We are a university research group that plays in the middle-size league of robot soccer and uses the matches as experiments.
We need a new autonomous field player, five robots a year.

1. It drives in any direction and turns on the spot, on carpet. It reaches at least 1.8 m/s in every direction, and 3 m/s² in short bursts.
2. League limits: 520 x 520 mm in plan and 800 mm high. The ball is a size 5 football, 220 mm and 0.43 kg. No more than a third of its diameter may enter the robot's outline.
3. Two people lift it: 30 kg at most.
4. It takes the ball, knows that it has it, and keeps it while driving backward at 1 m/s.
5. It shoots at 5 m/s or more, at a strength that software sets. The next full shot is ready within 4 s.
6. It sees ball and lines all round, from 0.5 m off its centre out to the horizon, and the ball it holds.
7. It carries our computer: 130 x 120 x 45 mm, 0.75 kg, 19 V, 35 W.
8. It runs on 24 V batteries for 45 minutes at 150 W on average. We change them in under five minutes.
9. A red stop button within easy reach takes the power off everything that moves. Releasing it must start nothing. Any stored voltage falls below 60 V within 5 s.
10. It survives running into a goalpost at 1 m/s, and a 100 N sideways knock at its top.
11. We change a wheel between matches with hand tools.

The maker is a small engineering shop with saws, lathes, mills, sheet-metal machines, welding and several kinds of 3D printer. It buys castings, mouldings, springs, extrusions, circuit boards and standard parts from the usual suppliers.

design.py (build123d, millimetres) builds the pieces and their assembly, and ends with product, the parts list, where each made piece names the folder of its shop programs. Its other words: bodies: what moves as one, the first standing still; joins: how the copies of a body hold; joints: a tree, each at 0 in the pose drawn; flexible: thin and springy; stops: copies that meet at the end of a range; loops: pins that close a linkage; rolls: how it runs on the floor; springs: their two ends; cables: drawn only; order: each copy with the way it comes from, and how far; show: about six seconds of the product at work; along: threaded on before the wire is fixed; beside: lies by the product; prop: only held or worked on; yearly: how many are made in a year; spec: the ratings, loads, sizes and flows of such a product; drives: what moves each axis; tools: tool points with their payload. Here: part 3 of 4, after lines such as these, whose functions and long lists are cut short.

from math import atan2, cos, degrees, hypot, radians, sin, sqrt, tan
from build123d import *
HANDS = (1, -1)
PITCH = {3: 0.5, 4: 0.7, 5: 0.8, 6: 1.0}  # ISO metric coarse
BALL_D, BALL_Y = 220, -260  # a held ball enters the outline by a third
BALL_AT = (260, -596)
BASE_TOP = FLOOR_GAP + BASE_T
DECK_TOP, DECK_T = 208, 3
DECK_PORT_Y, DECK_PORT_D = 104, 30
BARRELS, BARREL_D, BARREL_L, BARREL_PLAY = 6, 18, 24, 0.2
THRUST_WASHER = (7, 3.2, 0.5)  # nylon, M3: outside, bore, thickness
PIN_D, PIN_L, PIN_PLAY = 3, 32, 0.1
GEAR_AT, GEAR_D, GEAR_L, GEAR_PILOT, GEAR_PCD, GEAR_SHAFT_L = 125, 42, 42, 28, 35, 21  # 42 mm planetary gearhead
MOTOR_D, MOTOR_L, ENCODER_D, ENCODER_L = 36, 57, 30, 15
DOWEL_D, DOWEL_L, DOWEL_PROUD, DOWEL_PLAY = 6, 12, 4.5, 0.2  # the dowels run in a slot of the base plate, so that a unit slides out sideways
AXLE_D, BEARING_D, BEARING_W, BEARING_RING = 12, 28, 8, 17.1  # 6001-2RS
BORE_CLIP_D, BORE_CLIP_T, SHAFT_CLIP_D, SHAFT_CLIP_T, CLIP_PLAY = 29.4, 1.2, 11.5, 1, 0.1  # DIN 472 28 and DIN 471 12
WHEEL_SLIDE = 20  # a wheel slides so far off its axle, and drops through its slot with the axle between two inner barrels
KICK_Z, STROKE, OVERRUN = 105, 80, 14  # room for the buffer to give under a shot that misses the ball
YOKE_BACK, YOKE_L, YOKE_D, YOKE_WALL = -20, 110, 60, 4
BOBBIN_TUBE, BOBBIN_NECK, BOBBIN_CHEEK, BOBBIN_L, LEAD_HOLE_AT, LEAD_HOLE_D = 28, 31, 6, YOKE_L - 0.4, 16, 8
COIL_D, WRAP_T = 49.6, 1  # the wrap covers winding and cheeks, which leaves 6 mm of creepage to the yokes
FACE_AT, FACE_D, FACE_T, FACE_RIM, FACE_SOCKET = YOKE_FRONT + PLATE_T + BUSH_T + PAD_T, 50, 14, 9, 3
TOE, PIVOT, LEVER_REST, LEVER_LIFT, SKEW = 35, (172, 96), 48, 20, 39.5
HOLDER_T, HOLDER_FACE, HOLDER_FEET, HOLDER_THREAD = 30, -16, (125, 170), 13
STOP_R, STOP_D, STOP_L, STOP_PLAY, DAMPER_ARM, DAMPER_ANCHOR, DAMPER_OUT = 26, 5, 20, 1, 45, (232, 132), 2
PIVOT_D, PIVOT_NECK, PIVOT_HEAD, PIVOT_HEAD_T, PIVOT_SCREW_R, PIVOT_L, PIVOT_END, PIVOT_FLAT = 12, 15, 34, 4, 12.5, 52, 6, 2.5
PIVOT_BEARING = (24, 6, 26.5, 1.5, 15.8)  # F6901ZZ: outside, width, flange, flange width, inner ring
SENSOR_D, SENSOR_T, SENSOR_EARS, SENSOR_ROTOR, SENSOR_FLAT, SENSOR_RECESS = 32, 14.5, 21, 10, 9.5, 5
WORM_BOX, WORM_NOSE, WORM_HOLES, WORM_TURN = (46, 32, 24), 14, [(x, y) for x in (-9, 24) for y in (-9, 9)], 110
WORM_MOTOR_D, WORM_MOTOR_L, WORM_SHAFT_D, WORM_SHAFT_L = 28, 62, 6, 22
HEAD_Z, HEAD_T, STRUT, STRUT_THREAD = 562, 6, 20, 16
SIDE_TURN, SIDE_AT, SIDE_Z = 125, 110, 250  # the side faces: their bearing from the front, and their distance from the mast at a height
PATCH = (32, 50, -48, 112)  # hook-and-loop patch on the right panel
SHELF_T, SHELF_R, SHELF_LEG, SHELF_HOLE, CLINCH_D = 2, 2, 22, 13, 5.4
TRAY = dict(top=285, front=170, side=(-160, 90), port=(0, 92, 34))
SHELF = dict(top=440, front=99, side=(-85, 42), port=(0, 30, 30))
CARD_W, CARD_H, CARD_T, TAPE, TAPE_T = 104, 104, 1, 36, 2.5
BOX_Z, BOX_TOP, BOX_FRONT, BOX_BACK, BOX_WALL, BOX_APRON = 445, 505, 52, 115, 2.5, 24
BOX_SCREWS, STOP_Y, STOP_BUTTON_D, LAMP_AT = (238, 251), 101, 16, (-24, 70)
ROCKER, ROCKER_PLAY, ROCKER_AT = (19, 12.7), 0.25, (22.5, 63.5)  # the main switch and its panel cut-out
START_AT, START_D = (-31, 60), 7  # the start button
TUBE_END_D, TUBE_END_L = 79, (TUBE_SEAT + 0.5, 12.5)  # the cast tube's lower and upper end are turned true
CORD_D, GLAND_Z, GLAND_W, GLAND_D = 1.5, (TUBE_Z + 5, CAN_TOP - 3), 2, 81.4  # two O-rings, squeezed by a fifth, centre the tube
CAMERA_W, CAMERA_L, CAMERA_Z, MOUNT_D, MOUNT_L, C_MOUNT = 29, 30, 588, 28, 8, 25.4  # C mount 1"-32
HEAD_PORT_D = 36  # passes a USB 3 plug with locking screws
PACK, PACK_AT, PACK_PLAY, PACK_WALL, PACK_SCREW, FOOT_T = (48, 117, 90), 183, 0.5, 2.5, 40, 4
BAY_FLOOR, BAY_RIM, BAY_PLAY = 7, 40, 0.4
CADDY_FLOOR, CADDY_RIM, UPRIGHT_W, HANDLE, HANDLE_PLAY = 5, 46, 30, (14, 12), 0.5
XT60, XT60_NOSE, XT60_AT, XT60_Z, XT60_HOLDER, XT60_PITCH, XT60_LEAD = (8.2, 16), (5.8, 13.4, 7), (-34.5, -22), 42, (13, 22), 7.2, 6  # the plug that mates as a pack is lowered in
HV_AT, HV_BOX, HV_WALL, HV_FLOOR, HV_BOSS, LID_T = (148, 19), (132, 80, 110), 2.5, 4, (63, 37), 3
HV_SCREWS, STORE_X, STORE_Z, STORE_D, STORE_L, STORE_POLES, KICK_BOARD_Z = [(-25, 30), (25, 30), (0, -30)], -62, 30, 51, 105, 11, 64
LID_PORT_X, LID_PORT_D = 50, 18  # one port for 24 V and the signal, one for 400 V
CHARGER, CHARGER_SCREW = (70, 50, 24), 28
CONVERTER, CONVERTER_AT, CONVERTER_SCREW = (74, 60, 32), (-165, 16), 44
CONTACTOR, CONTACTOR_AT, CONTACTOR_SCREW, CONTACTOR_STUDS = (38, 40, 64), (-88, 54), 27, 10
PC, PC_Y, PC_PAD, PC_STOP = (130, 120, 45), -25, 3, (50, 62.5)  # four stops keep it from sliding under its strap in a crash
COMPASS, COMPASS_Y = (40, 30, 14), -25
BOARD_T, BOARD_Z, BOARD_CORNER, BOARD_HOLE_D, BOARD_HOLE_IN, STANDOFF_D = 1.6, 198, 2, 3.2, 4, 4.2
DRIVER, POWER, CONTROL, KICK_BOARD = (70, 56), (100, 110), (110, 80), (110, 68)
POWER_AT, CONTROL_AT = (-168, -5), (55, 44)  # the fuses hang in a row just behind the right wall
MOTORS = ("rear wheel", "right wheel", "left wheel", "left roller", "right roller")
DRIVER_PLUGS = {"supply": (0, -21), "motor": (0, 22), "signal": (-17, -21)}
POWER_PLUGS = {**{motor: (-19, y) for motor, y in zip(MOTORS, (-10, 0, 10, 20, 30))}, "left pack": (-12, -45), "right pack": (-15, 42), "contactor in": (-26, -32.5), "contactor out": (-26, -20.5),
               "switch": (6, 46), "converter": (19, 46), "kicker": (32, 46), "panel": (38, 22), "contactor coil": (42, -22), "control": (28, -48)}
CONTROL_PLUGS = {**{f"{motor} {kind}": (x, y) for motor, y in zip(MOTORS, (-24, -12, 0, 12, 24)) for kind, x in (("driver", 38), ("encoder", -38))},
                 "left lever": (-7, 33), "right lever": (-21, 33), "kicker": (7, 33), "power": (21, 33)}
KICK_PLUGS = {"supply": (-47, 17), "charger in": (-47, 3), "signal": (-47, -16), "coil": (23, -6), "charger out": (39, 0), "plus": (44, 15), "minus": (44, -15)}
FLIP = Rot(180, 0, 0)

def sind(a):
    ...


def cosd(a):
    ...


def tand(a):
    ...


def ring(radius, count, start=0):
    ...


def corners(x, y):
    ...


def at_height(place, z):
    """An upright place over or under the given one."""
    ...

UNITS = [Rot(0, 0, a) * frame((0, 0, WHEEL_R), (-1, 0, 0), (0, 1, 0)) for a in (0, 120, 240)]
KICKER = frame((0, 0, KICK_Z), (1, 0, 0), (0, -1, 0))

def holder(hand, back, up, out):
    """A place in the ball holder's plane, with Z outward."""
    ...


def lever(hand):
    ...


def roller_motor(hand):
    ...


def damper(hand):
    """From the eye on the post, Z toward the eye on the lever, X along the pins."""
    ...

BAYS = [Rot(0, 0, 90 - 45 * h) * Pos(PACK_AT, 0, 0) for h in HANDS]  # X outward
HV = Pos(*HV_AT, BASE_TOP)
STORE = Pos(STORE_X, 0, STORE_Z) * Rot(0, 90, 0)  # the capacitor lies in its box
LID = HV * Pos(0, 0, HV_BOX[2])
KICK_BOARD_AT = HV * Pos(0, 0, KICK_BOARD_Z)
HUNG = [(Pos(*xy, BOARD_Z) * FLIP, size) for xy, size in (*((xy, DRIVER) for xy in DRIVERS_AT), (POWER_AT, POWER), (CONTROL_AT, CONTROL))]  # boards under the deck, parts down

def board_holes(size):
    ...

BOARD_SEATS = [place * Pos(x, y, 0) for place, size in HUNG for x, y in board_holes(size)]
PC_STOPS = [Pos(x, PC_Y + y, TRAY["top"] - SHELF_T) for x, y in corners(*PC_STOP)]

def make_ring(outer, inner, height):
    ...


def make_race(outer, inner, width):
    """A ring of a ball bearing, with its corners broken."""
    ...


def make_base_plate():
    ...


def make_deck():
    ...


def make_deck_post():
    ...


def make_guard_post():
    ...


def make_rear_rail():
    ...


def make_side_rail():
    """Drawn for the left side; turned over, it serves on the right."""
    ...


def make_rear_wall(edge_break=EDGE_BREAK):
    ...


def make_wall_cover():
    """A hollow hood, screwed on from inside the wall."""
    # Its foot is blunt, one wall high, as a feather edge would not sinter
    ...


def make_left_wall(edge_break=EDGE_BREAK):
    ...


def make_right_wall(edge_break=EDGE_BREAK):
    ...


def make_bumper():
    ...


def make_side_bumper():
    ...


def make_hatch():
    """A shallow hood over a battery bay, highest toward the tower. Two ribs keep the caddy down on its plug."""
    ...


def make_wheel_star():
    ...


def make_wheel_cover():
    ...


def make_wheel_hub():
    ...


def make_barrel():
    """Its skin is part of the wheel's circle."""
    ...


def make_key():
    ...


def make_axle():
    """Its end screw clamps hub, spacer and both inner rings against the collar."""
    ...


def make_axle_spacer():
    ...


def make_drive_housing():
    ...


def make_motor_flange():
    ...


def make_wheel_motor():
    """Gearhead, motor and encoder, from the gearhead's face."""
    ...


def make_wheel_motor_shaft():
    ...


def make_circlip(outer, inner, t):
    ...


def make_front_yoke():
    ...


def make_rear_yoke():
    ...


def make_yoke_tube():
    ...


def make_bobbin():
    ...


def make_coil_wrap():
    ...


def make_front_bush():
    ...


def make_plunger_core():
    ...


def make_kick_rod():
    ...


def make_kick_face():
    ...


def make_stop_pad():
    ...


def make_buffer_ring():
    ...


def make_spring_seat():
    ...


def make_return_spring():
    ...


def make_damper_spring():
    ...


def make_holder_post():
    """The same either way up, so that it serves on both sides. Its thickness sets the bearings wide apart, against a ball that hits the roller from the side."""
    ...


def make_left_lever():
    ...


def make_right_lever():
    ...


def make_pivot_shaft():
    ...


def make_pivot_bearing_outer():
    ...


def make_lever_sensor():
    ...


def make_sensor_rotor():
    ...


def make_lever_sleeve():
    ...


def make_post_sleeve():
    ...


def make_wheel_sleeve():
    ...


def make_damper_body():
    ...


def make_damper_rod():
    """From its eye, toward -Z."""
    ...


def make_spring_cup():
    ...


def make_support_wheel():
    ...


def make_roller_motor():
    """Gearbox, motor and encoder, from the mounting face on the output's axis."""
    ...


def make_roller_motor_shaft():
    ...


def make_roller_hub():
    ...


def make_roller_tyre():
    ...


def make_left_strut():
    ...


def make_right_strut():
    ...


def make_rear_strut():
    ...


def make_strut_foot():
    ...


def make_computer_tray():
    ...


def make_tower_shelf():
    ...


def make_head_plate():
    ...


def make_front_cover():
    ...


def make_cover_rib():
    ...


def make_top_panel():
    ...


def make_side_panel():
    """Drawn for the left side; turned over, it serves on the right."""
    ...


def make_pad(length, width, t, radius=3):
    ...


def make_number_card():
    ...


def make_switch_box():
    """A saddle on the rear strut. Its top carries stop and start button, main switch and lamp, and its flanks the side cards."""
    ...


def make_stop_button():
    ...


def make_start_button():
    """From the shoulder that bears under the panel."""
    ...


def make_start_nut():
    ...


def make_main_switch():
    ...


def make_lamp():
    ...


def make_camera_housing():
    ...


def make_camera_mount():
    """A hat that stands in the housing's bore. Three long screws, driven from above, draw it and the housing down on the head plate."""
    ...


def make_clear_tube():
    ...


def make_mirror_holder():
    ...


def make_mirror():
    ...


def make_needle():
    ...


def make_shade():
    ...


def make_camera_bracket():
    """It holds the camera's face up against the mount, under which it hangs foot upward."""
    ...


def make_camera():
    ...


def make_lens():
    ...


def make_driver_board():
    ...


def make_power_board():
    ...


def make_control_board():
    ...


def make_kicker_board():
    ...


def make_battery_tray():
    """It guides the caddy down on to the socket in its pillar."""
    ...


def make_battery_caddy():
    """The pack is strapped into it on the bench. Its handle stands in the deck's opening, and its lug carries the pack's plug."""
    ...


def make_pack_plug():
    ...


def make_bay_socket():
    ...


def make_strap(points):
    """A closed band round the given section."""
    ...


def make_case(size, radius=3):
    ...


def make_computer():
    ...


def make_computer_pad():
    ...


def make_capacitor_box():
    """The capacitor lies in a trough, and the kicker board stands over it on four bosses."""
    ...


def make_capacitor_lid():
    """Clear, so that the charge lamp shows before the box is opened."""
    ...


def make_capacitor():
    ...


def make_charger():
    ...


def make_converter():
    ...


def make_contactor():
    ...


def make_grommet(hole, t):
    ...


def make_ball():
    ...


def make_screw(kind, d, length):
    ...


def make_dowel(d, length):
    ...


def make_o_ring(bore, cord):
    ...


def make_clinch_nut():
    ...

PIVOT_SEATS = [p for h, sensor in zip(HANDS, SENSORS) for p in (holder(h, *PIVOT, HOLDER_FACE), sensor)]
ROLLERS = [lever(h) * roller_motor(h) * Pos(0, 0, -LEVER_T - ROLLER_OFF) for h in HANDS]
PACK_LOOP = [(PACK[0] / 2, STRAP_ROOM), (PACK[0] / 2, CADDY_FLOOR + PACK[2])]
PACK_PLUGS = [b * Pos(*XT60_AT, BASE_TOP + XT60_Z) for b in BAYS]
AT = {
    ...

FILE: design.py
    "Kick capacitor": [HV * STORE],
    "Kicker board": [KICK_BOARD_AT],
    "Capacitor lid": [LID],
    "Lid grommet": [LID * Pos(h * LID_PORT_X, 0, 0) for h in HANDS],
    "Box screw": [*(KICK_BOARD_AT * Pos(x, y, BOARD_T) for x, y in board_holes(KICK_BOARD)), *(LID * Pos(x, y, LID_T) for x, y in corners(*HV_BOSS))],
    "Capacitor charger": [LID * Pos(0, 0, LID_T)],
    "Charger screw": [LID * Pos(h * CHARGER_SCREW, 0, 0) * FLIP for h in HANDS],
    "Converter": [Pos(*CONVERTER_AT, BASE_TOP)],
    "Contactor": [Pos(*CONTACTOR_AT, BASE_TOP)],
    "Standoff": [at_height(p, DECK_TOP) * FLIP for p in BOARD_SEATS],
    "Driver board": [p for p, _ in HUNG[:5]],
    "Power board": [HUNG[5][0]],
    "Control board": [HUNG[6][0]],
    "Board screw": [p * Pos(0, 0, BOARD_T) for p in BOARD_SEATS],
    "Computer stop": PC_STOPS,
    "Computer pad": [Pos(0, PC_Y, TRAY["top"])],
    "Computer": [Pos(0, PC_Y, TRAY["top"] + PC_PAD)],
    "Computer strap": [Pos(0, PC_Y, TRAY["top"])],
    "Compass": [Pos(0, COMPASS_Y, SHELF["top"])],
    # What it plays with
    "Ball": [Pos(*BALL_AT, BALL_D / 2)],
}


def placed(piece, shape):
    return [place * shape for place in AT[piece]]


def every(*pieces):
    return [f"{piece}-{n + 1}" for piece in pieces for n in range(len(AT[piece]))]


def share(k, alike, *pieces):
    """The copies that belong to the k-th of so many alike units."""
    return [copy for piece in pieces for n, copy in enumerate(every(piece)) if n * alike // len(AT[piece]) == k]


def place_of(copy):
    piece, _, n = copy.rpartition("-")
    return AT[piece][int(n) - 1]


def point(place, *local):
    return [round(v, 4) for v in (place * Pos(*local or (0, 0, 0))).position]


def way(place, local=(0, 0, 1)):
    return [round(v, 6) for v in (place * Pos(*local)).position - place.position]


def thread(d, place, start, end):
    return {"male": False, "d": d, "pitch": PITCH.get(d, 25.4 / 32), "from": point(place, 0, 0, start), "to": point(place, 0, 0, end)}


# ---- Bodies and joints

WHEELS, SIDES = MOTORS[:3], ("left", "right")
WHEEL_PIECES = ("Wheel hub", "Wheel star", "Wheel cover", "Barrel pin", "Barrel washer", "Star screw", "Axle", "Axle spacer", "Key", "Wheel bearing inner", "Wheel motor shaft", "Axle washer", "Axle screw, thread lock")
LEVER_PIECES = ("Pivot shaft", "Pivot screw", "Pivot clip", "Pivot bearing inner", "Potentiometer rotor", "Roller motor", "Roller motor screw", "Lever sleeve", "Lever sleeve screw")
BODIES = {"frame": ["Base plate-1"], "ball": ["Ball-1"], "plunger": every("Plunger core", "Plunger stud", "Kick rod", "Kick face", "Kick face screw", "Spring seat", "Seat screw, thread lock")}
BALL_BEARING, BALL_NEARER, BALL_RUN = degrees(atan2(BALL_AT[0], -BALL_AT[1])), hypot(*BALL_AT) + BALL_Y, hypot(BALL_AT[0], BALL_AT[1] - BALL_Y)
BALL_GAP = -BALL_Y - BALL_D / 2 - FACE_AT - FACE_T  # the plunger's run-up
JOINTS = [
    {"name": "kick", "type": "slide", "on": "frame", "moves": "plunger", "at": point(KICKER), "axis": way(KICKER), "range": [0, STROKE]},
    {"name": "ball", "type": "turn-slide", "on": "frame", "moves": "ball", "at": [0, 0, BALL_D / 2], "axis": [0, -1, 0], "about": [0, 0, 1], "range": {"slide": [-BALL_NEARER, 400], "turn": [-BALL_BEARING, 0]}, "loose": True},
]


def hinge(name, on, copies, place, axis=(0, 0, 1), **words):
    BODIES[name] = copies
    JOINTS.append({"name": name, "type": "hinge", "on": on, "moves": name, "at": point(place), "axis": way(place, axis), **words})


for k, wheel in enumerate(WHEELS):
    hinge(wheel, "frame", share(k, 3, *WHEEL_PIECES), AT["Wheel hub"][k])
    for n, barrel in enumerate(share(k, 3, "Barrel")):
        hinge(f"{wheel} barrel {n + 1}", wheel, [barrel], place_of(barrel))
for k, (h, s) in enumerate(zip(HANDS, SIDES)):
    hinge(f"{s} lever", "frame", [f"{s.title()} lever-1", *share(k, 2, *LEVER_PIECES), share(k, 2, "Sleeve washer")[0]], lever(h), (0, 0, -h), range=[0, LEVER_LIFT], holds_by="load")
    hinge(f"{s} roller", f"{s} lever", share(k, 2, "Roller hub", "Roller tyre", "Roller set screw", "Roller motor shaft"), ROLLERS[k], (0, 0, h))
    hinge(f"{s} support wheel", "frame", share(k, 2, "Support wheel"), AT["Support wheel"][k])
    hinge(f"{s} damper", "frame", share(k, 2, "Damper body", "Damper spring"), damper(h), (1, 0, 0))
    BODIES[f"{s} damper rod"] = share(k, 2, "Damper rod", "Spring cup")
    JOINTS.append({"name": f"{s} damper rod", "type": "slide", "on": f"{s} damper", "moves": f"{s} damper rod", "at": point(damper(h)), "axis": way(damper(h))})


def both(joint, value):
    return {f"{s} {joint}": value for s in SIDES}


def pairs(first, second, how):
    """Joins each copy of the first piece to the copy of the second that it belongs to."""
    return [[a, b, how] for k, b in enumerate(every(second)) for a in share(k, len(AT[second]), first)]


# Straps close by hook and loop ("tie"), and cards come off their pads of hook and loop ("glue")
JOINS = [
    *pairs("Housing dowel", "Drive housing", "press"), *pairs("Wheel bearing inner", "Axle", "press"),
    *pairs("Pivot bearing outer", "Holder post", "press"), *pairs("Stop pin", "Holder post", "press"), *pairs("Spring cup", "Damper rod", "snap"),
    *pairs("Roller tyre", "Roller hub", "glue"), *pairs("Kicker coil", "Bobbin", "linked"), *pairs("Coil wrap", "Bobbin", "linked"), *pairs("Stop pad", "Front bush", "glue"), *pairs("Lead sleeve", "Yoke tube", "glue"),
    *([buffer, under, "glue"] for buffer, under in zip(every("Buffer ring"), every("Rear yoke", "Buffer ring"))), *pairs("Hatch nut", "Deck", "press"),
    *pairs("Standoff", "Deck", "press"), *([nut, shelf, "press"] for k, shelf in enumerate(every("Computer tray", "Tower shelf")) for nut in share(k, 2, "Clinch nut")),
    *pairs("Bumper", "Rear wall", "glue"), *([fender, wall, "glue"] for k, wall in enumerate(every("Left wall", "Right wall")) for fender in share(k, 2, "Side bumper")),
    *pairs("Cover rib", "Front cover", "glue"), ["Side patch-1", "Side panel-2", "glue"], *pairs("Number card", "Card tape", "glue"),
    *([tape, under, "glue"] for tape, under in zip(every("Card tape"), ("Top panel-1", "Switch box-1", "Switch box-1"))),
    *pairs("Main switch", "Switch box", "snap"), *pairs("Status lamp", "Switch box", "glue"),
    *pairs("Clear tube", "Mirror holder", "glue"), *pairs("Needle", "Mirror", "glue"), *pairs("Kick capacitor", "Capacitor box", "glue"),
    *pairs("Battery strap", "Battery", "tie"), *pairs("Battery strap", "Battery caddy", "tie"), *pairs("Computer strap", "Computer", "tie"), *pairs("Computer strap", "Computer tray", "tie"),
    *pairs("Computer pad", "Computer tray", "glue"), *pairs("Computer stop", "Computer tray", "press"), *pairs("Compass", "Tower shelf", "glue"),
    *pairs("Deck grommet", "Deck", "snap"), *pairs("Tray grommet", "Computer tray", "snap"), *pairs("Shelf grommet", "Tower shelf", "snap"), *pairs("Head grommet", "Head plate", "snap"),
    *pairs("Lid grommet", "Capacitor lid", "snap"), *pairs("Pack plug", "Battery caddy", "glue"), *pairs("Bay socket", "Battery tray", "glue"),
]


# ---- Order of assembly

def put(copies, travel=40, local=(0, 0, 1)):
    """Steps that bring each copy along its own axis; those that come the same way go in together."""
    steps = {}
    for copy in copies:
        steps.setdefault(tuple(way(place_of(copy), local)), []).append(copy)
    return [{"put": some, "from": list(direction), "travel": travel} for direction, some in steps.items()]


def bring(copies, direction, travel):
    return {"put": copies, "from": direction, "travel": travel}


def group(name, first, *steps):
    return {"group": name, "steps": [{"put": first}, *steps]}


ABOVE, UNDER, BACKWARD = [0, 0, 1], [0, 0, -1], (0, 0, -1)


def drive_unit(k):
    """Unit and wheel go in after the kicker, the way they come out for service: the unit slides in from the side, and the wheel comes up through its slot."""
    wheel, out, back, mine = WHEELS[k], way(UNITS[k]), way(UNITS[k], BACKWARD), lambda *pieces: share(k, 3, *pieces)
    barrels, rows = [], []
    for row in (2 * k, 2 * k + 1):
        rows += put(share(row, 6, "Wheel star"), 20)
        for n in range(row * BARRELS, (row + 1) * BARRELS):
            barrel, pin, *washers = share(n, 6 * BARRELS, "Barrel", "Barrel pin", "Barrel washer")
            barrels.append(group(f"{barrel} on its pin", [barrel], *put([pin], 35), *put(washers, 10)))
            rows.append(bring([f"@{barrel} on its pin"], way(AT["Wheel star"][row]), 25))
        rows += put(share(row, 6, "Wheel cover"), 20) + put(share(row, 6, "Star screw"), 25)
    return [
        *barrels, group(wheel, mine("Wheel hub"), *rows),
        group(f"{wheel} motor", mine("Wheel motor", "Wheel motor shaft"), *put(mine("Motor flange"), 30), *put(mine("Gearhead screw"), 25)),
        group(f"{wheel} unit", mine("Drive housing"), *put(mine("Housing dowel"), 15),
              *(bring(share(n, 6, "Wheel bearing outer", "Wheel bearing inner"), back, 50) for n in (2 * k + 1, 2 * k)), bring(mine("Bore circlip"), back, 35),
              bring(mine("Axle"), back, 70), bring(mine("Axle spacer"), out, 25), bring(mine("Key"), ABOVE, 35), bring([f"@{wheel} motor"], back, 30), *put(mine("Flange screw"), 20)),
        {"put": [f"@{wheel} unit"], "path": [[55 * v for v in out], [0, 0, 130]] if k else [[220 * v for v in out]]}, *put(mine("Housing screw"), 20),
        {"put": [f"@{wheel}"], "path": [[WHEEL_SLIDE * v for v in out], [0, 0, -110]]}, *put(mine("Axle washer"), 10), *put(mine("Axle screw, thread lock"), 20),
    ]


def ball_holder(k):
    s, out, inward, mine = SIDES[k], way(lever(HANDS[k])), way(lever(HANDS[k]), BACKWARD), lambda *pieces: share(k, 2, *pieces)
    return [
        group(f"{s} roller", mine("Roller hub"), *put(mine("Roller tyre"), 25, BACKWARD)),
        group(f"{s} lever", [f"{s.title()} lever-1"], *put(mine("Pivot shaft"), 60), *put(mine("Pivot screw"), 15),
              bring(mine("Roller motor", "Roller motor shaft"), way(ROLLERS[k]), 30), *put(mine("Roller motor screw"), 15),
              bring([f"@{s} roller"], way(ROLLERS[k], BACKWARD), 25), *put(mine("Roller set screw"), 12)),
        group(f"{s} damper", mine("Damper body", "Damper rod"), *put(mine("Damper spring"), 90), *put(mine("Spring cup"), 15, (-1, 0, 0))),
        group(f"{s} holder", mine("Holder post"),
              *(bring(share(n, 4, "Pivot bearing outer", "Pivot bearing inner"), way(PIVOT_SEATS[n]), 15) for n in (2 * k, 2 * k + 1)), *put(mine("Stop pin"), 20),
              bring([f"@{s} lever"], out, 60), bring(mine("Pivot clip"), inward, 20), bring(mine("Lever potentiometer", "Potentiometer rotor"), inward, 20), *put(mine("Potentiometer screw"), 15),
              *put(mine("Lever sleeve", "Post sleeve", "Wheel sleeve"), 10), bring([f"@{s} damper"], out, 12), *put(mine("Support wheel"), 25),
              *put(mine("Sleeve washer"), 10), *put(mine("Lever sleeve screw", "Post sleeve screw"), 35)),
        bring([f"@{s} holder"], [0, -1, 0], 150), *put(mine("Holder screw"), 20),
    ]


FORWARD, REARWARD = [0, -1, 0], [0, 1, 0]
# The screws of wheels, drive units, levers and kicker go in with medium thread lock
ORDER = [
    {"put": ["Base plate-1"]},
    group("front bush", ["Front bush-1"], bring(["Stop pad-1"], FORWARD, 10)),
    group("plunger", ["Plunger core-1"], *put(["Plunger stud-1"], 20), *put(["Kick rod-1"], 20), bring(["Spring seat-1"], REARWARD, 10), *put(every("Seat screw, thread lock"), 20)),

    group("kicker", ["Bobbin-1"], {"put": ["Kicker coil-1"], "in_place": "wound"}, {"put": ["Coil wrap-1"], "in_place": "wound"}, *put(["Yoke tube-1"], 125), *put(["Lead sleeve-1"], 12), bring(["Rear yoke-1"], REARWARD, 20), bring(["Front yoke-1"], FORWARD, 20),
          *put(every("Tie screw"), 135), bring(["@front bush"], FORWARD, 20), *put(every("Bush screw"), 15),
          *(bring([buffer], REARWARD, 10) for buffer in every("Buffer ring")), bring(["Return spring-1"], REARWARD, 50), bring(["@plunger"], REARWARD, 260), *put(["Kick face-1"], 10), *put(["Kick face screw-1"], 30)),
    bring(["@kicker"], ABOVE, 120), *put(every("Yoke screw"), 20),
    *(step for k in range(3) for step in drive_unit(k)), *(step for k in range(2) for step in ball_holder(k)),
    *put(every("Battery tray", "Capacitor box", "Converter", "Contactor"), 120), *put(every("Floor screw"), 15), *put(every("Bay socket"), 30),
    bring(["Kick capacitor-1"], ABOVE, 120), *put(["Kicker board-1"], 120), *put(every("Box screw")[:4], 110),
    group("lid", ["Capacitor lid-1"], *put(every("Capacitor charger", "Lid grommet"), 10), *put(every("Charger screw"), 10)), bring(["@lid"], ABOVE, 20), *put(every("Box screw")[4:], 15),
    *put(every("Deck post", "Guard post"), 20), *put(every("Post screw"), 25),
    bring(["Rear rail-1"], REARWARD, 150), *(bring([rail], [h, 0, 0], 120) for h, rail in zip(HANDS, every("Side rail"))), *put(every("Rail screw"), 20),
    group("tray", ["Computer tray-1"], *put(share(0, 2, "Clinch nut"), 8), *put(every("Computer stop"), 15, BACKWARD), *put(["Computer pad-1", "Tray grommet-1"], 10)),
    group("shelf", ["Tower shelf-1"], *put(share(1, 2, "Clinch nut"), 8), *put(["Compass-1", "Shelf grommet-1"], 10)),
    group("camera", ["Camera-1"], bring(["Camera bracket-1"], REARWARD, 10), *put(every("Camera screw"), 10)),
    group("camera mount", ["Camera mount-1"], bring(["@camera"], UNDER, 50), *put(every("Bracket screw"), 40), *put(["Lens-1"], 10)),
    group("head plate", ["Head plate-1"], *put(["Head grommet-1"], 15)),
    group("deck", ["Deck-1"], *put(every("Standoff"), 15, BACKWARD), *put(["Deck grommet-1", *every("Hatch nut")], 10), *put(every("Driver board", "Power board", "Control board"), 20), *put(every("Board screw"), 10),
          bring(every("Left strut", "Right strut", "Strut foot"), ABOVE, 20), *put(every("Strut screw"), 20),
          bring(["@tray"], REARWARD, 60), bring(["@shelf"], REARWARD, 60), bring(["Rear strut-1"], REARWARD, 40), *put(["Foot screw-1"], 45), *put(every("Shelf screw"), 30),
          bring(["@head plate"], ABOVE, 20), *put(every("Head screw"), 25)),
    bring(["@deck"], ABOVE, 60), *put(every("Deck screw"), 20),
    {"put": ["Computer-1"], "path": [[0, 0, 7], [0, -170, 0]]}, {"put": ["Computer strap-1"], "in_place": "threaded"},
    *put(["Camera housing-1"], 20), *(step for seal in every("Tube O-ring") for step in put([seal], 50)), bring(["@camera mount"], ABOVE, 60), *put(every("Camera housing screw"), 70),
    group("mirror head", ["Mirror holder-1"], bring(["Mirror-1"], UNDER, 30), *put(["Shade-1"], 10), *put(["Shade washer-1"], 10), *put(["Mirror screw-1"], 15), bring(["Needle-1"], UNDER, 15), bring(["Clear tube-1"], UNDER, 100)),
    bring(["@mirror head"], ABOVE, 110), *put(every("Tube screw"), 10),
    group("rear wall", ["Rear wall-1"], *put(["Wall cover-1"], 10), *put(every("Wall cover screw"), 15), bring(every("Bumper"), REARWARD, 150)),
    *(group(f"{s} wall", [f"{s.title()} wall-1"], bring(share(k, 2, "Side bumper"), [h, 0, 0], 120)) for k, (h, s) in enumerate(zip(HANDS, SIDES))),
    bring(["@rear wall"], REARWARD, 150), *(bring([f"@{s} wall"], [h, 0, 0], 120) for h, s in zip(HANDS, SIDES)), *put(every("Wall screw"), 15),
    *put(["Front cover-1"], 30), *put(["Top panel-1"], 30), *(bring([panel], [h * sind(SIDE_TURN), -cosd(SIDE_TURN), 0], 40) for h, panel in zip(HANDS, every("Side panel"))), *put(every("Panel screw"), 15), *put(["Cover rib-1", "Side patch-1"], 10),
    group("switch box", ["Switch box-1"], *put(["Stop button-1", "Main switch-1"], 25), {"put": ["Button nut-1"], "path": [[0, 0, -20], [0, -70, 0]]}, bring(["Status lamp-1", "Start button-1"], UNDER, 70), *put(["Start nut-1"], 15)),
    bring(["@switch box"], REARWARD, 80), *put(every("Switch box screw"), 15), *put(every("Card tape"), 10), *put(every("Number card"), 10),
    *(group(f"{s} pack", share(k, 2, "Battery caddy"), bring(share(k, 2, "Pack plug"), UNDER, 50), {"put": share(k, 2, "Battery"), "path": [[0, 0, CADDY_RIM], [70 * v for v in way(BAYS[k], (1, 0, 0))]]},
            {"put": share(k, 2, "Battery strap"), "in_place": "threaded"}) for k, s in enumerate(SIDES)),
    *(bring([f"@{s} pack"], ABOVE, 200) for s in SIDES), *put(every("Battery hatch"), 20), *put(every("Hatch screw"), 20), *put(["Ball-1"], 250),
]


# ---- Wiring
# Two packs of 24 V and 3.3 Ah, each with a thermal breaker, share only their ground. Each has a red and a black wire of 4 mm2. Lifting a caddy unplugs its pack.
# Logic, 24 V 5 A: from the right pack through a 7.5 A fuse and the main switch. It feeds the converter (19 V 2 A for the computer), the regulator (5 V 0.5 A for the
#   control board, which gives 3.3 V to encoders and potentiometers), the status lamp and the stop button.
# Armed, 24 V 2.5 A: from the logic rail through the stop button and a relay that the start button pulls in and that holds itself, so that releasing the stop starts nothing.
#   It feeds the contactor's coil and, by way of the kicker board, the capacitor charger.
# Drive, 24 V, 14 A and 39 A peak: from the left pack through a 40 A fuse and the 80 A contactor. The relay first fills the drivers' 5 mF through 10 ohm (2.7 A), and the contactor
#   follows 0.4 s later. Five driver boards hang on it, each on a blade fuse (15 A a wheel, 4 A a roller).
# Run: high while the contactor is called for. The control board reads it, and its gates pass enable and kick only then: a second way to stop, beside the contactor.
# Wheel motors (4 A, 11 A peak) and roller motors (1 A, 3 A peak): each from its own driver board, which takes PWM and enable from the control board, chops at the peak current,
#   and reports the current, from which the control board keeps the winding's heat to its rating. It reads the drive and logic rails too, for low packs and a stuck contactor.
# Kick, 400 V and 67 A peak for some milliseconds, floating: the isolated charger, capacitor and coil meet on the kicker board, and only two optocouplers cross to it.
#   One fires the IGBT; the other holds off a switch that, once the armed rail drops, takes the capacitor under 60 V in 2 s. A lamp shows while it is charged.
# Five encoders and two potentiometers go to the control board; it, the camera and the compass go to the computer by USB.
# Leads that would do harm if swapped have unlike plugs: JST PH from power to control board and XH to the drivers; three ways for the main switch and two for the converter;
#   on a driver board, a male XT30 for the supply and a female one for the motor.

POWER_LEVEL, SIGNAL_LEVEL, SENSOR_LEVEL = 166, 160, 150  # the harness lies in layers between the kicker and the boards
POWER_LEAD, THIN_LEAD, HV_LEAD, SIGNAL_LEAD, USB_LEAD = (4.5, "red rubber"), (3, "red rubber"), (4, "orange rubber"), (3, "grey rubber"), (3.5, "black rubber")
PACK_WIRES = [(POWER_LEAD, -XT60_PITCH / 2), ((POWER_LEAD[0], "black rubber"), XT60_PITCH / 2)]  # each with its pin's place in the plug


def cable(lead, *route, starts_on="frame"):
    """A cable along a route whose corners are rounded to 3.3 diameters. If it starts on a lever, so does its first straight."""
    route = [Vector(*p) for p in route]
    through = [(route[0], route[1] - route[0])]
    for a, b, c in zip(route, route[1:], route[2:]):
        reach = 3.3 * lead[0] * tand((b - a).get_angle(c - b) / 2)
        through += [(b + (a - b).normalized() * reach, b - a), (b + (c - b).normalized() * reach, c - b)]
    through.append((route[-1], route[-1] - route[-2]))
    return {"d": lead[0], "finish": lead[1], "through": [[starts_on if n < 3 else "frame", [round(v, 2) for v in p], [round(v, 4) for v in d.normalized()]] for n, (p, d) in enumerate(through)]}


def two_wires(starts, *route):
    """A red and a black wire, each from its own terminal, then side by side along a route."""
    return [cable((1.6, colour), *start, *(Vector(*p) + (0.6 * h, 0.6 * h, 0.6 * h * (p != route[-1])) for p in route)) for h, colour, start in zip(HANDS, ("red rubber", "black rubber"), starts)]


def plug(board, spot, level):
    """The end of a route: along a level, then straight into a plug."""
    end = point(board, *spot, BOARD_T)
    return [(end[0], end[1], level), end]


def power(name, level=POWER_LEVEL, aside=0):
    x, y = POWER_PLUGS[name]
    return plug(AT["Power board"][0], (x + aside, y), level)


def control(name, level=SIGNAL_LEVEL):
    return plug(AT["Control board"][0], CONTROL_PLUGS[name], level)


def driver(k, name, level=POWER_LEVEL):
    return plug(HUNG[k][0], DRIVER_PLUGS[name], level)


def into_box(name, hand, x, y, level):
    """Down through one side of a grommet in the capacitor box's lid, to a plug on the kicker board."""
    u, v, z = point(LID, hand * LID_PORT_X + 3.2 * x, 3.2 * y, 0)
    return [(u, v, level), (u, v, z - 14), *plug(KICK_BOARD_AT, KICK_PLUGS[name], z - 30)]


def from_wheel(k, along, radius, hand, run, onward, level):
    """Sideways out of a wheel's motor or encoder, and up beside the kicker."""
    x, y, z = point(UNITS[k], hand * run, 0, along + onward)
    return [point(UNITS[k], hand * radius, 0, along), (x, y, z), (x, y, level)]


def from_bay(k, pin):
    """Down out of a bay's socket, up beside its pillar, and across to the power board."""
    foot, level = 9 - XT60_Z, SENSOR_LEVEL + HANDS[k] * pin
    rise = [point(PACK_PLUGS[k], x, pin, z) for x, z in ((0, -XT60[1]), (0, foot), (-32, foot), (-32, level - BASE_TOP - XT60_Z))]
    return [*rise, *power(f"{SIDES[k]} pack", level, pin)]


def from_store(hand, name):
    """From a ring lug on the capacitor up into the kicker board, where it is soldered."""
    x, y = KICK_PLUGS[name]
    lug = (STORE_X + STORE_L + 5, hand * STORE_POLES)
    return [point(HV, *lug, STORE_Z + 5), point(HV, *lug, STORE_Z + 16), point(KICK_BOARD_AT, x, y, -5), point(KICK_BOARD_AT, x, y, 0)]


def from_roller(hand, along, radius):
    return [point(lever(hand) * roller_motor(hand), along, -hand * out, WORM_MOTOR_D / 2 + 0.5) for out in (radius, radius + 12)]


def down_the_tower(x, y, level):
    """Through the ports in the computer tray and the deck."""
    return [(x, TRAY["port"][1] + y, TRAY["top"] - 20), (x, DECK_PORT_Y + y, DECK_TOP + 20), (x, DECK_PORT_Y + y, level)]


def socket(x):
    return (x, PC_Y + PC[1] / 2 - 3, TRAY["top"] + PC_PAD + 16)


def from_socket(x, port_x, port_y):
    return [socket(x), (x, 58, socket(x)[2]), (port_x, TRAY["port"][1] + port_y, socket(x)[2])]


def up_the_tower(x, port_x, level):
    return [socket(x), (x, 52, socket(x)[2]), (x, 52, 350), (port_x, SHELF["port"][1], 410), (port_x, SHELF["port"][1], level)]


CHARGER_ENDS = [point(LID, h * CHARGER[0] / 2, 0, LID_T + 16) for h in HANDS]
STUDS = [(CONTACTOR_AT[0], CONTACTOR_AT[1] + h * CONTACTOR_STUDS) for h in HANDS]
CONVERTER_END, LEAD_TOP = CONVERTER_AT[0] + CONVERTER[0] / 2, point(KICKER, 0, COIL_D / 2, YOKE_BACK + LEAD_HOLE_AT)
CABLES = [
    *(cable(wire, *(point(p, x, pin, z) for x, z in ((0, XT60[1] / 2), (0, 90), (-XT60_AT[0], 90), (-XT60_AT[0], BAY_FLOOR + CADDY_FLOOR + PACK[2] - XT60_Z))))
      for p in PACK_PLUGS for wire, pin in PACK_WIRES),
    *(cable(wire, *from_bay(k, pin)) for k in range(len(BAYS)) for wire, pin in PACK_WIRES),
    *(cable(POWER_LEAD, (*stud, BASE_TOP + CONTACTOR[2] + 12), (*stud, 144), *power(name, 144)) for stud, name in zip(STUDS, ("contactor in", "contactor out"))),
    cable(THIN_LEAD, *((CONTACTOR_AT[0], CONTACTOR_AT[1] - CONTACTOR[1] / 2 - out, z) for out, z in ((0, 70), (12, 70), (12, SIGNAL_LEVEL))), *power("contactor coil", SIGNAL_LEVEL)),
    *(cable(POWER_LEAD if k < 3 else THIN_LEAD, *power(motor)[::-1], *driver(k, "supply")) for k, motor in enumerate(MOTORS)),
    *(cable(SIGNAL_LEAD, *control(f"{motor} driver")[::-1], *driver(k, "signal", SIGNAL_LEVEL)) for k, motor in enumerate(MOTORS)),
    *(cable(POWER_LEAD, *from_wheel(k, 46, MOTOR_D / 2, hand, run, 0, POWER_LEVEL), *driver(k, "motor")) for k, (hand, run) in enumerate(((1, 62), (-1, 36), (1, 36)))),
    *(cable(SIGNAL_LEAD, *from_wheel(k, along, ENCODER_D / 2, hand, run, onward, SENSOR_LEVEL), *control(f"{WHEELS[k]} encoder", SENSOR_LEVEL))
      for k, (along, hand, run, onward) in enumerate(((15, -1, 68, 0), (20, -1, 40, 18), (20, 1, 40, 18)))),
    *(cable(THIN_LEAD, *from_roller(h, 79, WORM_MOTOR_D / 2), (h * 98, -50, 158), (h * 75, -20, 158), *driver(3 + k, "motor", 158), starts_on=f"{SIDES[k]} lever") for k, h in enumerate(HANDS)),
    *(cable(SIGNAL_LEAD, *from_roller(h, 89, WORM_MOTOR_D / 2 - 1.5), (h * 98, -46, 153), (h * 62, -12, SENSOR_LEVEL), *control(f"{s} roller encoder", SENSOR_LEVEL), starts_on=f"{s} lever") for h, s in zip(HANDS, SIDES)),
    *(cable(SIGNAL_LEAD, *(point(holder(h, PIVOT[0] + back, up, HOLDER_FACE - HOLDER_T - 9)) for back, up in ((SENSOR_D / 2, PIVOT[1]), (30, PIVOT[1]), (30, 146))), *control(f"{s} lever", 146)) for h, s in zip(HANDS, SIDES)),
    cable(SIGNAL_LEAD, *power("control")[::-1], *control("power", POWER_LEVEL)),
    # Kicker
    cable(THIN_LEAD, CHARGER_ENDS[1], *into_box("charger in", -1, 1, 0, CHARGER_ENDS[1][2])),
    cable(HV_LEAD, CHARGER_ENDS[0], *into_box("charger out", 1, 0, -1, CHARGER_ENDS[0][2])),
    *(cable(HV_LEAD, *from_store(h, name)) for h, name in zip(HANDS, ("plus", "minus"))),
    cable(HV_LEAD, LEAD_TOP, (0, LEAD_TOP[1], 155), (80, 54, 155), (180, 54, 155), *into_box("coil", 1, 0, 1, 155)),
    cable(THIN_LEAD, *power("kicker", 163)[::-1], *into_box("supply", -1, -1, 1, 163)),
    cable(SIGNAL_LEAD, *control("kicker")[::-1], *into_box("signal", -1, -1, -1, SIGNAL_LEVEL)),
    # Computer and tower
    cable(THIN_LEAD, (CONVERTER_END, 36, 34), (-116, 36, 34), (-116, 36, SIGNAL_LEVEL), *power("converter", SIGNAL_LEVEL)),
    cable(USB_LEAD, *from_socket(-12, -7, -4), *down_the_tower(-7, -4, 144), (-108, -4, 144), (-108, -4, 34), (CONVERTER_END, -4, 34)),
    cable(USB_LEAD, *from_socket(12, 7, -4), *down_the_tower(7, -4, 164), (CONTROL_AT[0], 100, 164), (CONTROL_AT[0], 100, 193), (CONTROL_AT[0], CONTROL_AT[1] + CONTROL[1] / 2, 193)),
    cable(USB_LEAD, *up_the_tower(36, 5, 470), (0, 0, 540), (0, 0, CAMERA_Z - 3)),
    cable(SIGNAL_LEAD, *up_the_tower(-36, -5, SHELF["top"] + 10), (-5, COMPASS_Y + COMPASS[1] / 2, SHELF["top"] + 10)),
    *two_wires([[(7, STOP_Y - 4, BOX_TOP - 16 + h)] for h in HANDS], (18, 91, BOX_TOP - 16), (18, 91, 415), (7, 97, 380), *down_the_tower(7, 5, POWER_LEVEL), *power("panel", aside=-5)),
    *two_wires([[(ROCKER_AT[0] + 3.5 * h, ROCKER_AT[1], z) for z in (BOX_TOP - 17, 480)] for h in HANDS], (23, 86, 455), (23, 86, 412), (0, 99, 370), *down_the_tower(0, 7, SIGNAL_LEVEL), *power("switch", SIGNAL_LEVEL)),
    *two_wires([[(LAMP_AT[0] + 1.2 * h, LAMP_AT[1], z) for z in (BOX_TOP - 7.5, 482)] for h in HANDS], (-20, 88, 455), (-20, 88, 415), (-7, 97, 380), *down_the_tower(-7, 5, 155), *power("panel", 155, 5)),
    *two_wires([[(START_AT[0] + 2 * h, START_AT[1], z) for z in (BOX_TOP - BOX_WALL - 15, 478)] for h in HANDS], (-24, 88, 452), (-24, 88, 412), (-3, 102, 380), *down_the_tower(0, -1, 152), *power("panel", 152)),
]


if __name__ == "__main__":
    assembly = Compound(children=[
        *placed("Base plate", make_base_plate()),  # Base plate
        *placed("Deck post", make_deck_post()),  # Deck post
        *placed("Guard post", make_guard_post()),  # Guard post
        *placed("Post screw", make_screw("flat", 6, 20)),  # Post screw
        *placed("Deck", make_deck()),  # Deck
        *placed("Deck screw", make_screw("button", 6, 16)),  # Deck screw
        *placed("Deck grommet", make_grommet(DECK_PORT_D, DECK_T)),  # Deck grommet
        *placed("Rear rail", make_rear_rail()),  # Rear rail
        *placed("Side rail", make_side_rail()),  # Side rail
        *placed("Rail screw", make_screw("flat", 4, 16)),  # Rail screw
        *placed("Rear wall", make_rear_wall()),  # Rear wall
        *placed("Wall cover", make_wall_cover()),  # Wall cover
        *placed("Wall cover screw", make_screw("pan", 2.9, 9.5)),  # Wall cover screw
        *placed("Left wall", make_left_wall()),  # Left wall
        *placed("Right wall", make_right_wall()),  # Right wall
        *placed("Wall screw", make_screw("button", 4, 10)),  # Wall screw
        *placed("Bumper", make_bumper()),  # Bumper
        *placed("Side bumper", make_side_bumper()),  # Side bumper
        *placed("Battery hatch", make_hatch()),  # Battery hatch
        *placed("Hatch nut", make_clinch_nut()),  # Hatch nut
        *placed("Hatch screw", make_screw("button", 4, 10)),  # Hatch screw
        *placed("Drive housing", make_drive_housing()),  # Drive housing
        *placed("Housing dowel", make_dowel(DOWEL_D, DOWEL_L)),  # Housing dowel
        *placed("Housing screw", make_screw("flat", 5, 16)),  # Housing screw
        *placed("Wheel bearing outer", make_race(BEARING_D, BEARING_RING + 0.2, BEARING_W)),  # Wheel bearing outer
        *placed("Wheel bearing inner", make_race(BEARING_RING, AXLE_D, BEARING_W)),  # Wheel bearing inner
        *placed("Bore circlip", make_circlip(BORE_CLIP_D, 24, BORE_CLIP_T)),  # Bore circlip
        *placed("Axle", make_axle()),  # Axle
        *placed("Axle spacer", make_axle_spacer()),  # Axle spacer
        *placed("Key", make_key()),  # Key
        *placed("Motor flange", make_motor_flange()),  # Motor flange
        *placed("Wheel motor", make_wheel_motor()),  # Wheel motor
        *placed("Wheel motor shaft", make_wheel_motor_shaft()),  # Wheel motor shaft
        *placed("Gearhead screw", make_screw("flat", 4, 16)),  # Gearhead screw
        *placed("Flange screw", make_screw("cap", 4, 16)),  # Flange screw
        *placed("Wheel hub", make_wheel_hub()),  # Wheel hub
        *placed("Wheel star", make_wheel_star()),  # Wheel star
        *placed("Wheel cover", make_wheel_cover()),  # Wheel cover
        *placed("Barrel", make_barrel()),  # Barrel
        *placed("Barrel pin", make_dowel(PIN_D, PIN_L)),  # Barrel pin
        *placed("Barrel washer", make_ring(*THRUST_WASHER)),  # Barrel washer
        *placed("Star screw", make_screw("button", 4, 16)),  # Star screw
        *placed("Axle washer", make_ring(20, 5.3, 1.5)),  # Axle washer
        *placed("Axle screw, thread lock", make_screw("button", 5, 12)),  # Axle screw, thread lock
        *placed("Rear yoke", make_rear_yoke()),  # Rear yoke
        *placed("Front yoke", make_front_yoke()),  # Front yoke
        *placed("Yoke tube", make_yoke_tube()),  # Yoke tube
        *placed("Bobbin", make_bobbin()),  # Bobbin
        *placed("Kicker coil", make_ring(COIL_D, BOBBIN_TUBE, BOBBIN_L - 2 * BOBBIN_CHEEK)),  # Kicker coil
        *placed("Coil wrap", make_coil_wrap()),  # Coil wrap
        *placed("Lead sleeve", make_ring(LEAD_HOLE_D - 0.1, 5, 8)),  # Lead sleeve
        *placed("Tie screw", make_screw("cap", 5, 120)),  # Tie screw
        *placed("Yoke screw", make_screw("flat", 5, 16)),  # Yoke screw
        *placed("Front bush", make_front_bush()),  # Front bush
        *placed("Bush screw", make_screw("button", 4, 12)),  # Bush screw
        *placed("Stop pad", make_stop_pad()),  # Stop pad
        *placed("Buffer ring", make_buffer_ring()),  # Buffer ring
        *placed("Plunger core", make_plunger_core()),  # Plunger core
        *placed("Plunger stud", make_dowel(6, 30)),  # Plunger stud
        *placed("Kick rod", make_kick_rod()),  # Kick rod
        *placed("Kick face", make_kick_face()),  # Kick face
        *placed("Kick face screw", make_screw("flat", 6, 25)),  # Kick face screw
        *placed("Spring seat", make_spring_seat()),  # Spring seat
        *placed("Seat screw, thread lock", make_screw("cap", 6, 20)),  # Seat screw, thread lock
        *placed("Return spring", make_return_spring()),  # Return spring
        *placed("Holder post", make_holder_post()),  # Holder post
        *placed("Holder screw", make_screw("flat", 5, 16)),  # Holder screw
        *placed("Pivot bearing outer", make_pivot_bearing_outer()),  # Pivot bearing outer
        *placed("Pivot bearing inner", make_race(PIVOT_BEARING[4], PIVOT_D, PIVOT_BEARING[1])),  # Pivot bearing inner
        *placed("Stop pin", make_dowel(STOP_D, STOP_L)),  # Stop pin
        *placed("Left lever", make_left_lever()),  # Left lever
        *placed("Right lever", make_right_lever()),  # Right lever
        *placed("Pivot shaft", make_pivot_shaft()),  # Pivot shaft
        *placed("Pivot screw", make_screw("button", 4, 10)),  # Pivot screw
        *placed("Pivot clip", make_circlip(15.5, SHAFT_CLIP_D, SHAFT_CLIP_T)),  # Pivot clip
        *placed("Lever potentiometer", make_lever_sensor()),  # Lever potentiometer
        *placed("Potentiometer rotor", make_sensor_rotor()),  # Potentiometer rotor
        *placed("Potentiometer screw", make_screw("pan", 3, 10)),  # Potentiometer screw
        *placed("Roller motor", make_roller_motor()),  # Roller motor
        *placed("Roller motor shaft", make_roller_motor_shaft()),  # Roller motor shaft
        *placed("Roller motor screw", make_screw("pan", 3, 12)),  # Roller motor screw
        *placed("Roller hub", make_roller_hub()),  # Roller hub
        *placed("Roller tyre", make_roller_tyre()),  # Roller tyre
        *placed("Roller set screw", make_screw("set", 4, 5)),  # Roller set screw
        *placed("Lever sleeve", make_lever_sleeve()),  # Lever sleeve
        *placed("Post sleeve", make_post_sleeve()),  # Post sleeve
        *placed("Wheel sleeve", make_wheel_sleeve()),  # Wheel sleeve
        *placed("Sleeve washer", make_ring(9, 4.3, 0.8)),  # Sleeve washer
        *placed("Lever sleeve screw", make_screw("button", 4, 18)),  # Lever sleeve screw
        *placed("Post sleeve screw", make_screw("button", 4, 30)),  # Post sleeve screw
        *placed("Damper body", make_damper_body()),  # Damper body
        *placed("Damper rod", make_damper_rod()),  # Damper rod
        *placed("Spring cup", make_spring_cup()),  # Spring cup
        *placed("Damper spring", make_damper_spring()),  # Damper spring
        *placed("Support wheel", make_support_wheel()),  # Support wheel
        *placed("Left strut", make_left_strut()),  # Left strut
        *placed("Right strut", make_right_strut()),  # Right strut
        *placed("Rear strut", make_rear_strut()),  # Rear strut
        *placed("Strut foot", make_strut_foot()),  # Strut foot
        *placed("Strut screw", make_screw("button", 6, 16)),  # Strut screw
        *placed("Foot screw", make_screw("button", 6, 40)),  # Foot screw
        *placed("Computer tray", make_computer_tray()),  # Computer tray
        *placed("Tower shelf", make_tower_shelf()),  # Tower shelf
        *placed("Clinch nut", make_clinch_nut()),  # Clinch nut
        *placed("Tray grommet", make_grommet(TRAY["port"][2], SHELF_T)),  # Tray grommet
        *placed("Shelf grommet", make_grommet(SHELF["port"][2], SHELF_T)),  # Shelf grommet
        *placed("Shelf screw", make_screw("flat", 4, 25)),  # Shelf screw
        *placed("Head plate", make_head_plate()),  # Head plate
        *placed("Head grommet", make_grommet(HEAD_PORT_D, HEAD_T)),  # Head grommet
        *placed("Head screw", make_screw("flat", 6, 20)),  # Head screw
        *placed("Front cover", make_front_cover()),  # Front cover
        *placed("Cover rib", make_cover_rib()),  # Cover rib
        *placed("Top panel", make_top_panel()),  # Top panel
        *placed("Side panel", make_side_panel()),  # Side panel
        *placed("Panel screw", make_screw("button", 4, 8)),  # Panel screw
        *placed("Side patch", make_pad(*PATCH[:2], 1.5)),  # Side patch
        *placed("Switch box", make_switch_box()),  # Switch box
        *placed("Switch box screw", make_screw("button", 4, 10)),  # Switch box screw
        *placed("Stop button", make_stop_button()),  # Stop button
        *placed("Button nut", make_ring(19, STOP_BUTTON_D, 3)),  # Button nut
        *placed("Start button", make_start_button()),  # Start button
        *placed("Start nut", make_start_nut()),  # Start nut
        *placed("Main switch", make_main_switch()),  # Main switch
        *placed("Status lamp", make_lamp()),  # Status lamp
        *placed("Card tape", make_pad(TAPE, TAPE, TAPE_T)),  # Card tape
        *placed("Number card", make_number_card()),  # Number card
        *placed("Camera mount", make_camera_mount()),  # Camera mount
        *placed("Camera bracket", make_camera_bracket()),  # Camera bracket
        *placed("Bracket screw", make_screw("pan", 3, 8)),  # Bracket screw
        *placed("Camera", make_camera()),  # Camera
        *placed("Camera screw", make_screw("pan", 3, 6)),  # Camera screw
        *placed("Lens", make_lens()),  # Lens
        *placed("Camera housing", make_camera_housing()),  # Camera housing
        *placed("Camera housing screw", make_screw("cap", 4, 65)),  # Camera housing screw
        *placed("Clear tube", make_clear_tube()),  # Clear tube
        *placed("Tube O-ring", make_o_ring(TUBE_END_D, CORD_D)),  # Tube O-ring
        *placed("Tube screw", make_screw("pan", 3, 6)),  # Tube screw
        *placed("Mirror holder", make_mirror_holder()),  # Mirror holder
        *placed("Mirror", make_mirror()),  # Mirror
        *placed("Needle", make_needle()),  # Needle
        *placed("Shade", make_shade()),  # Shade
        *placed("Shade washer", make_ring(20, 5.3, 1.5)),  # Shade washer
        *placed("Mirror screw", make_screw("button", 5, 12)),  # Mirror screw
        *placed("Battery tray", make_battery_tray()),  # Battery tray
        *placed("Bay socket", make_bay_socket()),  # Bay socket
        *placed("Battery caddy", make_battery_caddy()),  # Battery caddy
        *placed("Pack plug", make_pack_plug()),  # Pack plug
        *placed("Battery", make_case(PACK)),  # Battery
        *placed("Battery strap", make_strap(PACK_LOOP)),  # Battery strap
        *placed("Floor screw", make_screw("button", 4, 10)),  # Floor screw
        *placed("Capacitor box", make_capacitor_box()),  # Capacitor box
        *placed("Kick capacitor", make_capacitor()),  # Kick capacitor
        *placed("Kicker board", make_kicker_board()),  # Kicker board
        *placed("Capacitor lid", make_capacitor_lid()),  # Capacitor lid
        *placed("Lid grommet", make_grommet(LID_PORT_D, LID_T)),  # Lid grommet
        *placed("Box screw", make_screw("pan", 2.9, 9.5)),  # Box screw
        *placed("Capacitor charger", make_charger()),  # Capacitor charger
        *placed("Charger screw", make_screw("pan", 3, 8)),  # Charger screw
        *placed("Converter", make_converter()),  # Converter
        *placed("Contactor", make_contactor()),  # Contactor
        *placed("Standoff", make_ring(STANDOFF_D, 3, DECK_TOP - BOARD_Z)),  # Standoff
        *placed("Driver board", make_driver_board()),  # Driver board
        *placed("Power board", make_power_board()),  # Power board
        *placed("Control board", make_control_board()),  # Control board
        *placed("Board screw", make_screw("pan", 3, 6)),  # Board screw
        *placed("Computer stop", make_ring(STANDOFF_D, 3, DECK_TOP - BOARD_Z)),  # Computer stop
        *placed("Computer pad", make_computer_pad()),  # Computer pad
        *placed("Computer", make_computer()),  # Computer
        *placed("Computer strap", make_strap([(PC[0] / 2, -SHELF_T), (PC[0] / 2, PC_PAD + PC[2])])),  # Computer strap
        *placed("Compass", make_case(COMPASS)),  # Compass
        *placed("Ball", make_ball()),  # Ball
    ])

BAR, SHEET, BLACK = "aluminium 6061-T6", "aluminium 5052-H32", "black anodised"
WHEEL_MOTOR = "brushed DC motor 24 V 70 W with suppression, 42 mm planetary gearhead 12:1 and 500-line encoder"
ROLLER_MOTOR = "brushed DC motor 24 V 20 W with suppression, right-angle gearhead 7.5:1 and encoder"
POTENTIOMETER = "hollow-shaft potentiometer 10k, 6 mm D bore"
DAMPER = "oil damper, 90 mm between eyes, 15 mm stroke, 600 N s/m in compression, 9 J a stroke"
FENDER = "hollow D fender profile 34 x 20, EPDM, self-adhesive, cut to length"
LEVER_BEARING = "flanged ball bearing F6901ZZ 12 x 24 x 6"

product = {
    "name": "Middle-size league soccer robot",
    "yearly": 5,
    "pieces": {
        "Base plate": {"folder": "base_plate", "material": BAR, "finish": BLACK},
        "Deck post": {"folder": "deck_post", "material": BAR, "finish": BLACK},
        "Guard post": {"folder": "guard_post", "material": BAR, "finish": BLACK},
        "Post screw": {"bought": "ISO10642 M6x20", "finish": "blackened steel"},
        "Deck": {"folder": "deck", "material": SHEET, "finish": BLACK},
        "Deck screw": {"bought": "ISO7380 M6x16", "finish": "blackened steel"},
        "Deck grommet": {"bought": "grommet for a 30 mm hole in 3 mm sheet", "material": "rubber", "finish": "black rubber", "grams": 3},
        "Rear rail": {"folder": "rear_rail", "material": SHEET, "finish": "aluminium"},
        "Side rail": {"folder": "side_rail", "material": SHEET, "finish": BLACK},
        "Rail screw": {"bought": "ISO10642 M4x16", "finish": "blackened steel"},
        "Rear wall": {"folder": "rear_wall", "material": SHEET, "finish": "black paint"},
        "Wall cover": {"folder": "wall_cover", "material": "PA12", "finish": "black plastic"},
        "Wall cover screw": {"bought": "TAPPING 2.9x9.5"},
        "Left wall": {"folder": "left_wall", "material": SHEET, "finish": "black paint"},
        "Right wall": {"folder": "right_wall", "material": SHEET, "finish": "black paint"},
        "Wall screw": {"bought": "ISO7380 M4x10", "finish": "blackened steel"},
        "Bumper": {"bought": FENDER, "material": "rubber EPDM", "finish": "black rubber", "grams": 194},
        "Side bumper": {"bought": FENDER, "material": "rubber EPDM", "finish": "black rubber", "grams": 103},
        "Battery hatch": {"folder": "battery_hatch", "material": "PA12", "finish": "black plastic"},
        "Hatch nut": {"bought": "CLINCH M4"},
        "Hatch screw": {"bought": "ISO7380 M4x10", "finish": "blackened steel"},
        "Drive housing": {"folder": "drive_housing", "material": BAR, "finish": BLACK},
        "Housing dowel": {"bought": "ISO2338 6x12"},
        "Housing screw": {"bought": "ISO10642 M5x16", "finish": "blackened steel"},
        "Wheel bearing outer": {"bought": "BEARING 6001"},
        "Wheel bearing inner": {"bought": "BEARING 6001"},
        "Bore circlip": {"bought": "circlip DIN 472 28 x 1.2", "material": "spring steel", "finish": "blackened steel", "grams": 2, "flexible": True},
        "Axle": {"folder": "axle", "material": "steel C45", "finish": "steel"},
        "Axle spacer": {"folder": "axle_spacer", "material": "free-cutting steel 11SMnPb30", "finish": "steel"},
        "Key": {"bought": "parallel key DIN 6885 A 4 x 4 x 10", "material": "steel C45", "finish": "steel", "grams": 1.2},
        "Motor flange": {"folder": "motor_flange", "material": BAR, "finish": BLACK},
        "Wheel motor": {"bought": WHEEL_MOTOR, "material": "steel", "finish": "dark grey paint", "grams": 710, "threads": [thread(4, p, 0, -10) for p in ring(GEAR_PCD / 2, 4)]},
        "Wheel motor shaft": {"bought": WHEEL_MOTOR, "material": "steel", "finish": "steel", "grams": 38},
        "Gearhead screw": {"bought": "ISO10642 M4x16", "finish": "blackened steel"},
        "Flange screw": {"bought": "ISO4762 M4x16", "finish": "blackened steel"},
        "Wheel hub": {"folder": "wheel_hub", "material": BAR, "finish": "aluminium"},
        "Wheel star": {"folder": "wheel_star", "material": BAR, "finish": "aluminium"},
        "Wheel cover": {"folder": "wheel_cover", "material": SHEET, "finish": "aluminium"},
        "Barrel": {"bought": "omni wheel roller 18 x 24, polyurethane tread on a plain bush, bore 3", "material": "rubber", "finish": "dark grey rubber", "grams": 7},
        "Barrel pin": {"bought": "hardened dowel pin DIN 6325 3 x 32", "material": "bearing steel 100Cr6", "finish": "steel", "grams": 1.8},
        "Barrel washer": {"bought": "NYLON M3"},
        "Star screw": {"bought": "ISO7380 M4x16", "finish": "blackened steel"},
        "Axle washer": {"bought": "mudguard washer 5.3 x 20 x 1.5", "material": "steel", "finish": "zinc steel", "grams": 3.4},
        "Axle screw, thread lock": {"bought": "ISO7380 M5x12", "finish": "blackened steel"},
        "Rear yoke": {"folder": "rear_yoke", "material": "mild steel S235", "finish": "blackened steel"},
        "Front yoke": {"folder": "front_yoke", "material": "mild steel S235", "finish": "blackened steel"},
        "Yoke tube": {"folder": "yoke_tube", "material": "mild steel S235", "finish": "blackened steel"},
        "Bobbin": {"folder": "bobbin", "material": "acetal (POM)", "finish": "white plastic"},
        "Kicker coil": {"bought": "solenoid winding, 1430 turns of 0.8 mm enamelled copper wire, 6 ohm, 400 V pulsed", "material": "copper", "finish": "copper", "grams": 795},
        "Coil wrap": {"bought": "polyester insulating tape, 4 kV a layer, wound 1 mm thick", "material": "PET", "finish": "yellow plastic", "grams": 23},
        "Lead sleeve": {"bought": "insulating sleeving, bore 5, 4 kV, cut to length", "material": "silicone", "finish": "white rubber", "grams": 0.3},
        "Tie screw": {"bought": "ISO4762 M5x120", "finish": "blackened steel"},
        "Yoke screw": {"bought": "ISO10642 M5x16", "finish": "blackened steel"},
        "Front bush": {"folder": "front_bush", "material": "PA6", "finish": "black plastic"},
        "Bush screw": {"bought": "ISO7380 M4x12", "finish": "blackened steel"},
        "Stop pad": {"folder": "stop_pad", "material": "rubber NBR", "finish": "black rubber"},
        "Buffer ring": {"folder": "buffer_ring", "material": "rubber NBR", "finish": "black rubber"},
        "Plunger core": {"folder": "plunger_core", "material": "free-cutting steel 11SMnPb30", "finish": "steel"},

        "Plunger stud": {"bought": "threaded stud DIN 976 M6 x 30", "material": "steel", "finish": "zinc steel", "grams": 5, "threads": [{**thread(6, Location(), 0, 30), "male": True}]},
        "Kick rod": {"folder": "kick_rod", "material": BAR, "finish": BLACK},
        "Kick face": {"folder": "kick_face", "material": BAR, "finish": BLACK},
        "Kick face screw": {"bought": "ISO10642 M6x25", "finish": "blackened steel"},
        "Spring seat": {"folder": "spring_seat", "material": BAR, "finish": "aluminium"},
        "Seat screw, thread lock": {"bought": "ISO4762 M6x20", "finish": "blackened steel"},
        "Return spring": {"folder": "return_spring", "material": "spring steel", "finish": "steel"},
        "Holder post": {"folder": "holder_post", "material": BAR, "finish": BLACK},
        "Holder screw": {"bought": "ISO10642 M5x16", "finish": "blackened steel"},
        "Pivot bearing outer": {"bought": LEVER_BEARING, "material": "steel", "finish": "steel", "grams": 8},
        "Pivot bearing inner": {"bought": LEVER_BEARING, "material": "steel", "finish": "steel", "grams": 4},
        "Stop pin": {"bought": "hardened dowel pin DIN 6325 5 x 20", "material": "bearing steel 100Cr6", "finish": "steel", "grams": 3},
        "Left lever": {"folder": "left_lever", "material": SHEET, "finish": BLACK},
        "Right lever": {"folder": "right_lever", "material": SHEET, "finish": BLACK},
        "Pivot shaft": {"folder": "pivot_shaft", "material": "steel C45", "finish": "steel"},
        "Pivot screw": {"bought": "ISO7380 M4x10", "finish": "blackened steel"},
        "Pivot clip": {"bought": "circlip DIN 471 12 x 1", "material": "spring steel", "finish": "blackened steel", "grams": 0.6, "flexible": True},
        "Lever potentiometer": {"bought": POTENTIOMETER, "material": "PBT-GF30", "finish": "black plastic", "grams": 14},
        "Potentiometer rotor": {"bought": POTENTIOMETER, "material": "acetal (POM)", "finish": "white plastic", "grams": 1},
        "Potentiometer screw": {"bought": "ISO7045 M3x10", "finish": "blackened steel"},
        "Roller motor": {"bought": ROLLER_MOTOR, "material": "steel", "finish": "blackened steel", "grams": 235, "threads": [thread(3, p, 0, 8) for p in [Pos(x, y, 0) for x, y in WORM_HOLES]]},
        "Roller motor shaft": {"bought": ROLLER_MOTOR, "material": "steel", "finish": "steel", "grams": 9},
        "Roller motor screw": {"bought": "ISO7045 M3x12", "finish": "blackened steel"},
        "Roller hub": {"folder": "roller_hub", "material": BAR, "finish": BLACK},
        "Roller tyre": {"folder": "roller_tyre", "material": "rubber NR", "finish": "dark grey rubber"},
        "Roller set screw": {"bought": "ISO4026 M4x5", "finish": "blackened steel"},
        "Lever sleeve": {"folder": "lever_sleeve", "material": "brass C360", "finish": "brass"},
        "Post sleeve": {"folder": "post_sleeve", "material": "brass C360", "finish": "brass"},
        "Wheel sleeve": {"folder": "wheel_sleeve", "material": "brass C360", "finish": "brass"},
        "Sleeve washer": {"bought": "ISO7089 M4"},
        "Lever sleeve screw": {"bought": "ISO7380 M4x18", "finish": "blackened steel"},
        "Post sleeve screw": {"bought": "ISO7380 M4x30", "finish": "blackened steel"},
        "Damper body": {"bought": DAMPER, "material": BAR, "finish": "aluminium", "grams": 16},
        "Damper rod": {"bought": DAMPER, "material": "steel", "finish": "chrome", "grams": 5},
        "Spring cup": {"bought": "slotted clip-on spring retainer 17 mm for a 3 mm damper rod", "material": "PA6", "finish": "black plastic", "grams": 0.4, "flexible": True},
        "Damper spring": {"folder": "damper_spring", "material": "spring steel", "finish": "steel"},
        "Support wheel": {"bought": "double-row omni wheel 38 x 16, plain bore 7", "material": "acetal (POM)", "finish": "black plastic", "grams": 20},
        "Left strut": {"folder": "left_strut", "material": BAR, "finish": BLACK},
        "Right strut": {"folder": "right_strut", "material": BAR, "finish": BLACK},
        "Rear strut": {"folder": "rear_strut", "material": BAR, "finish": BLACK},
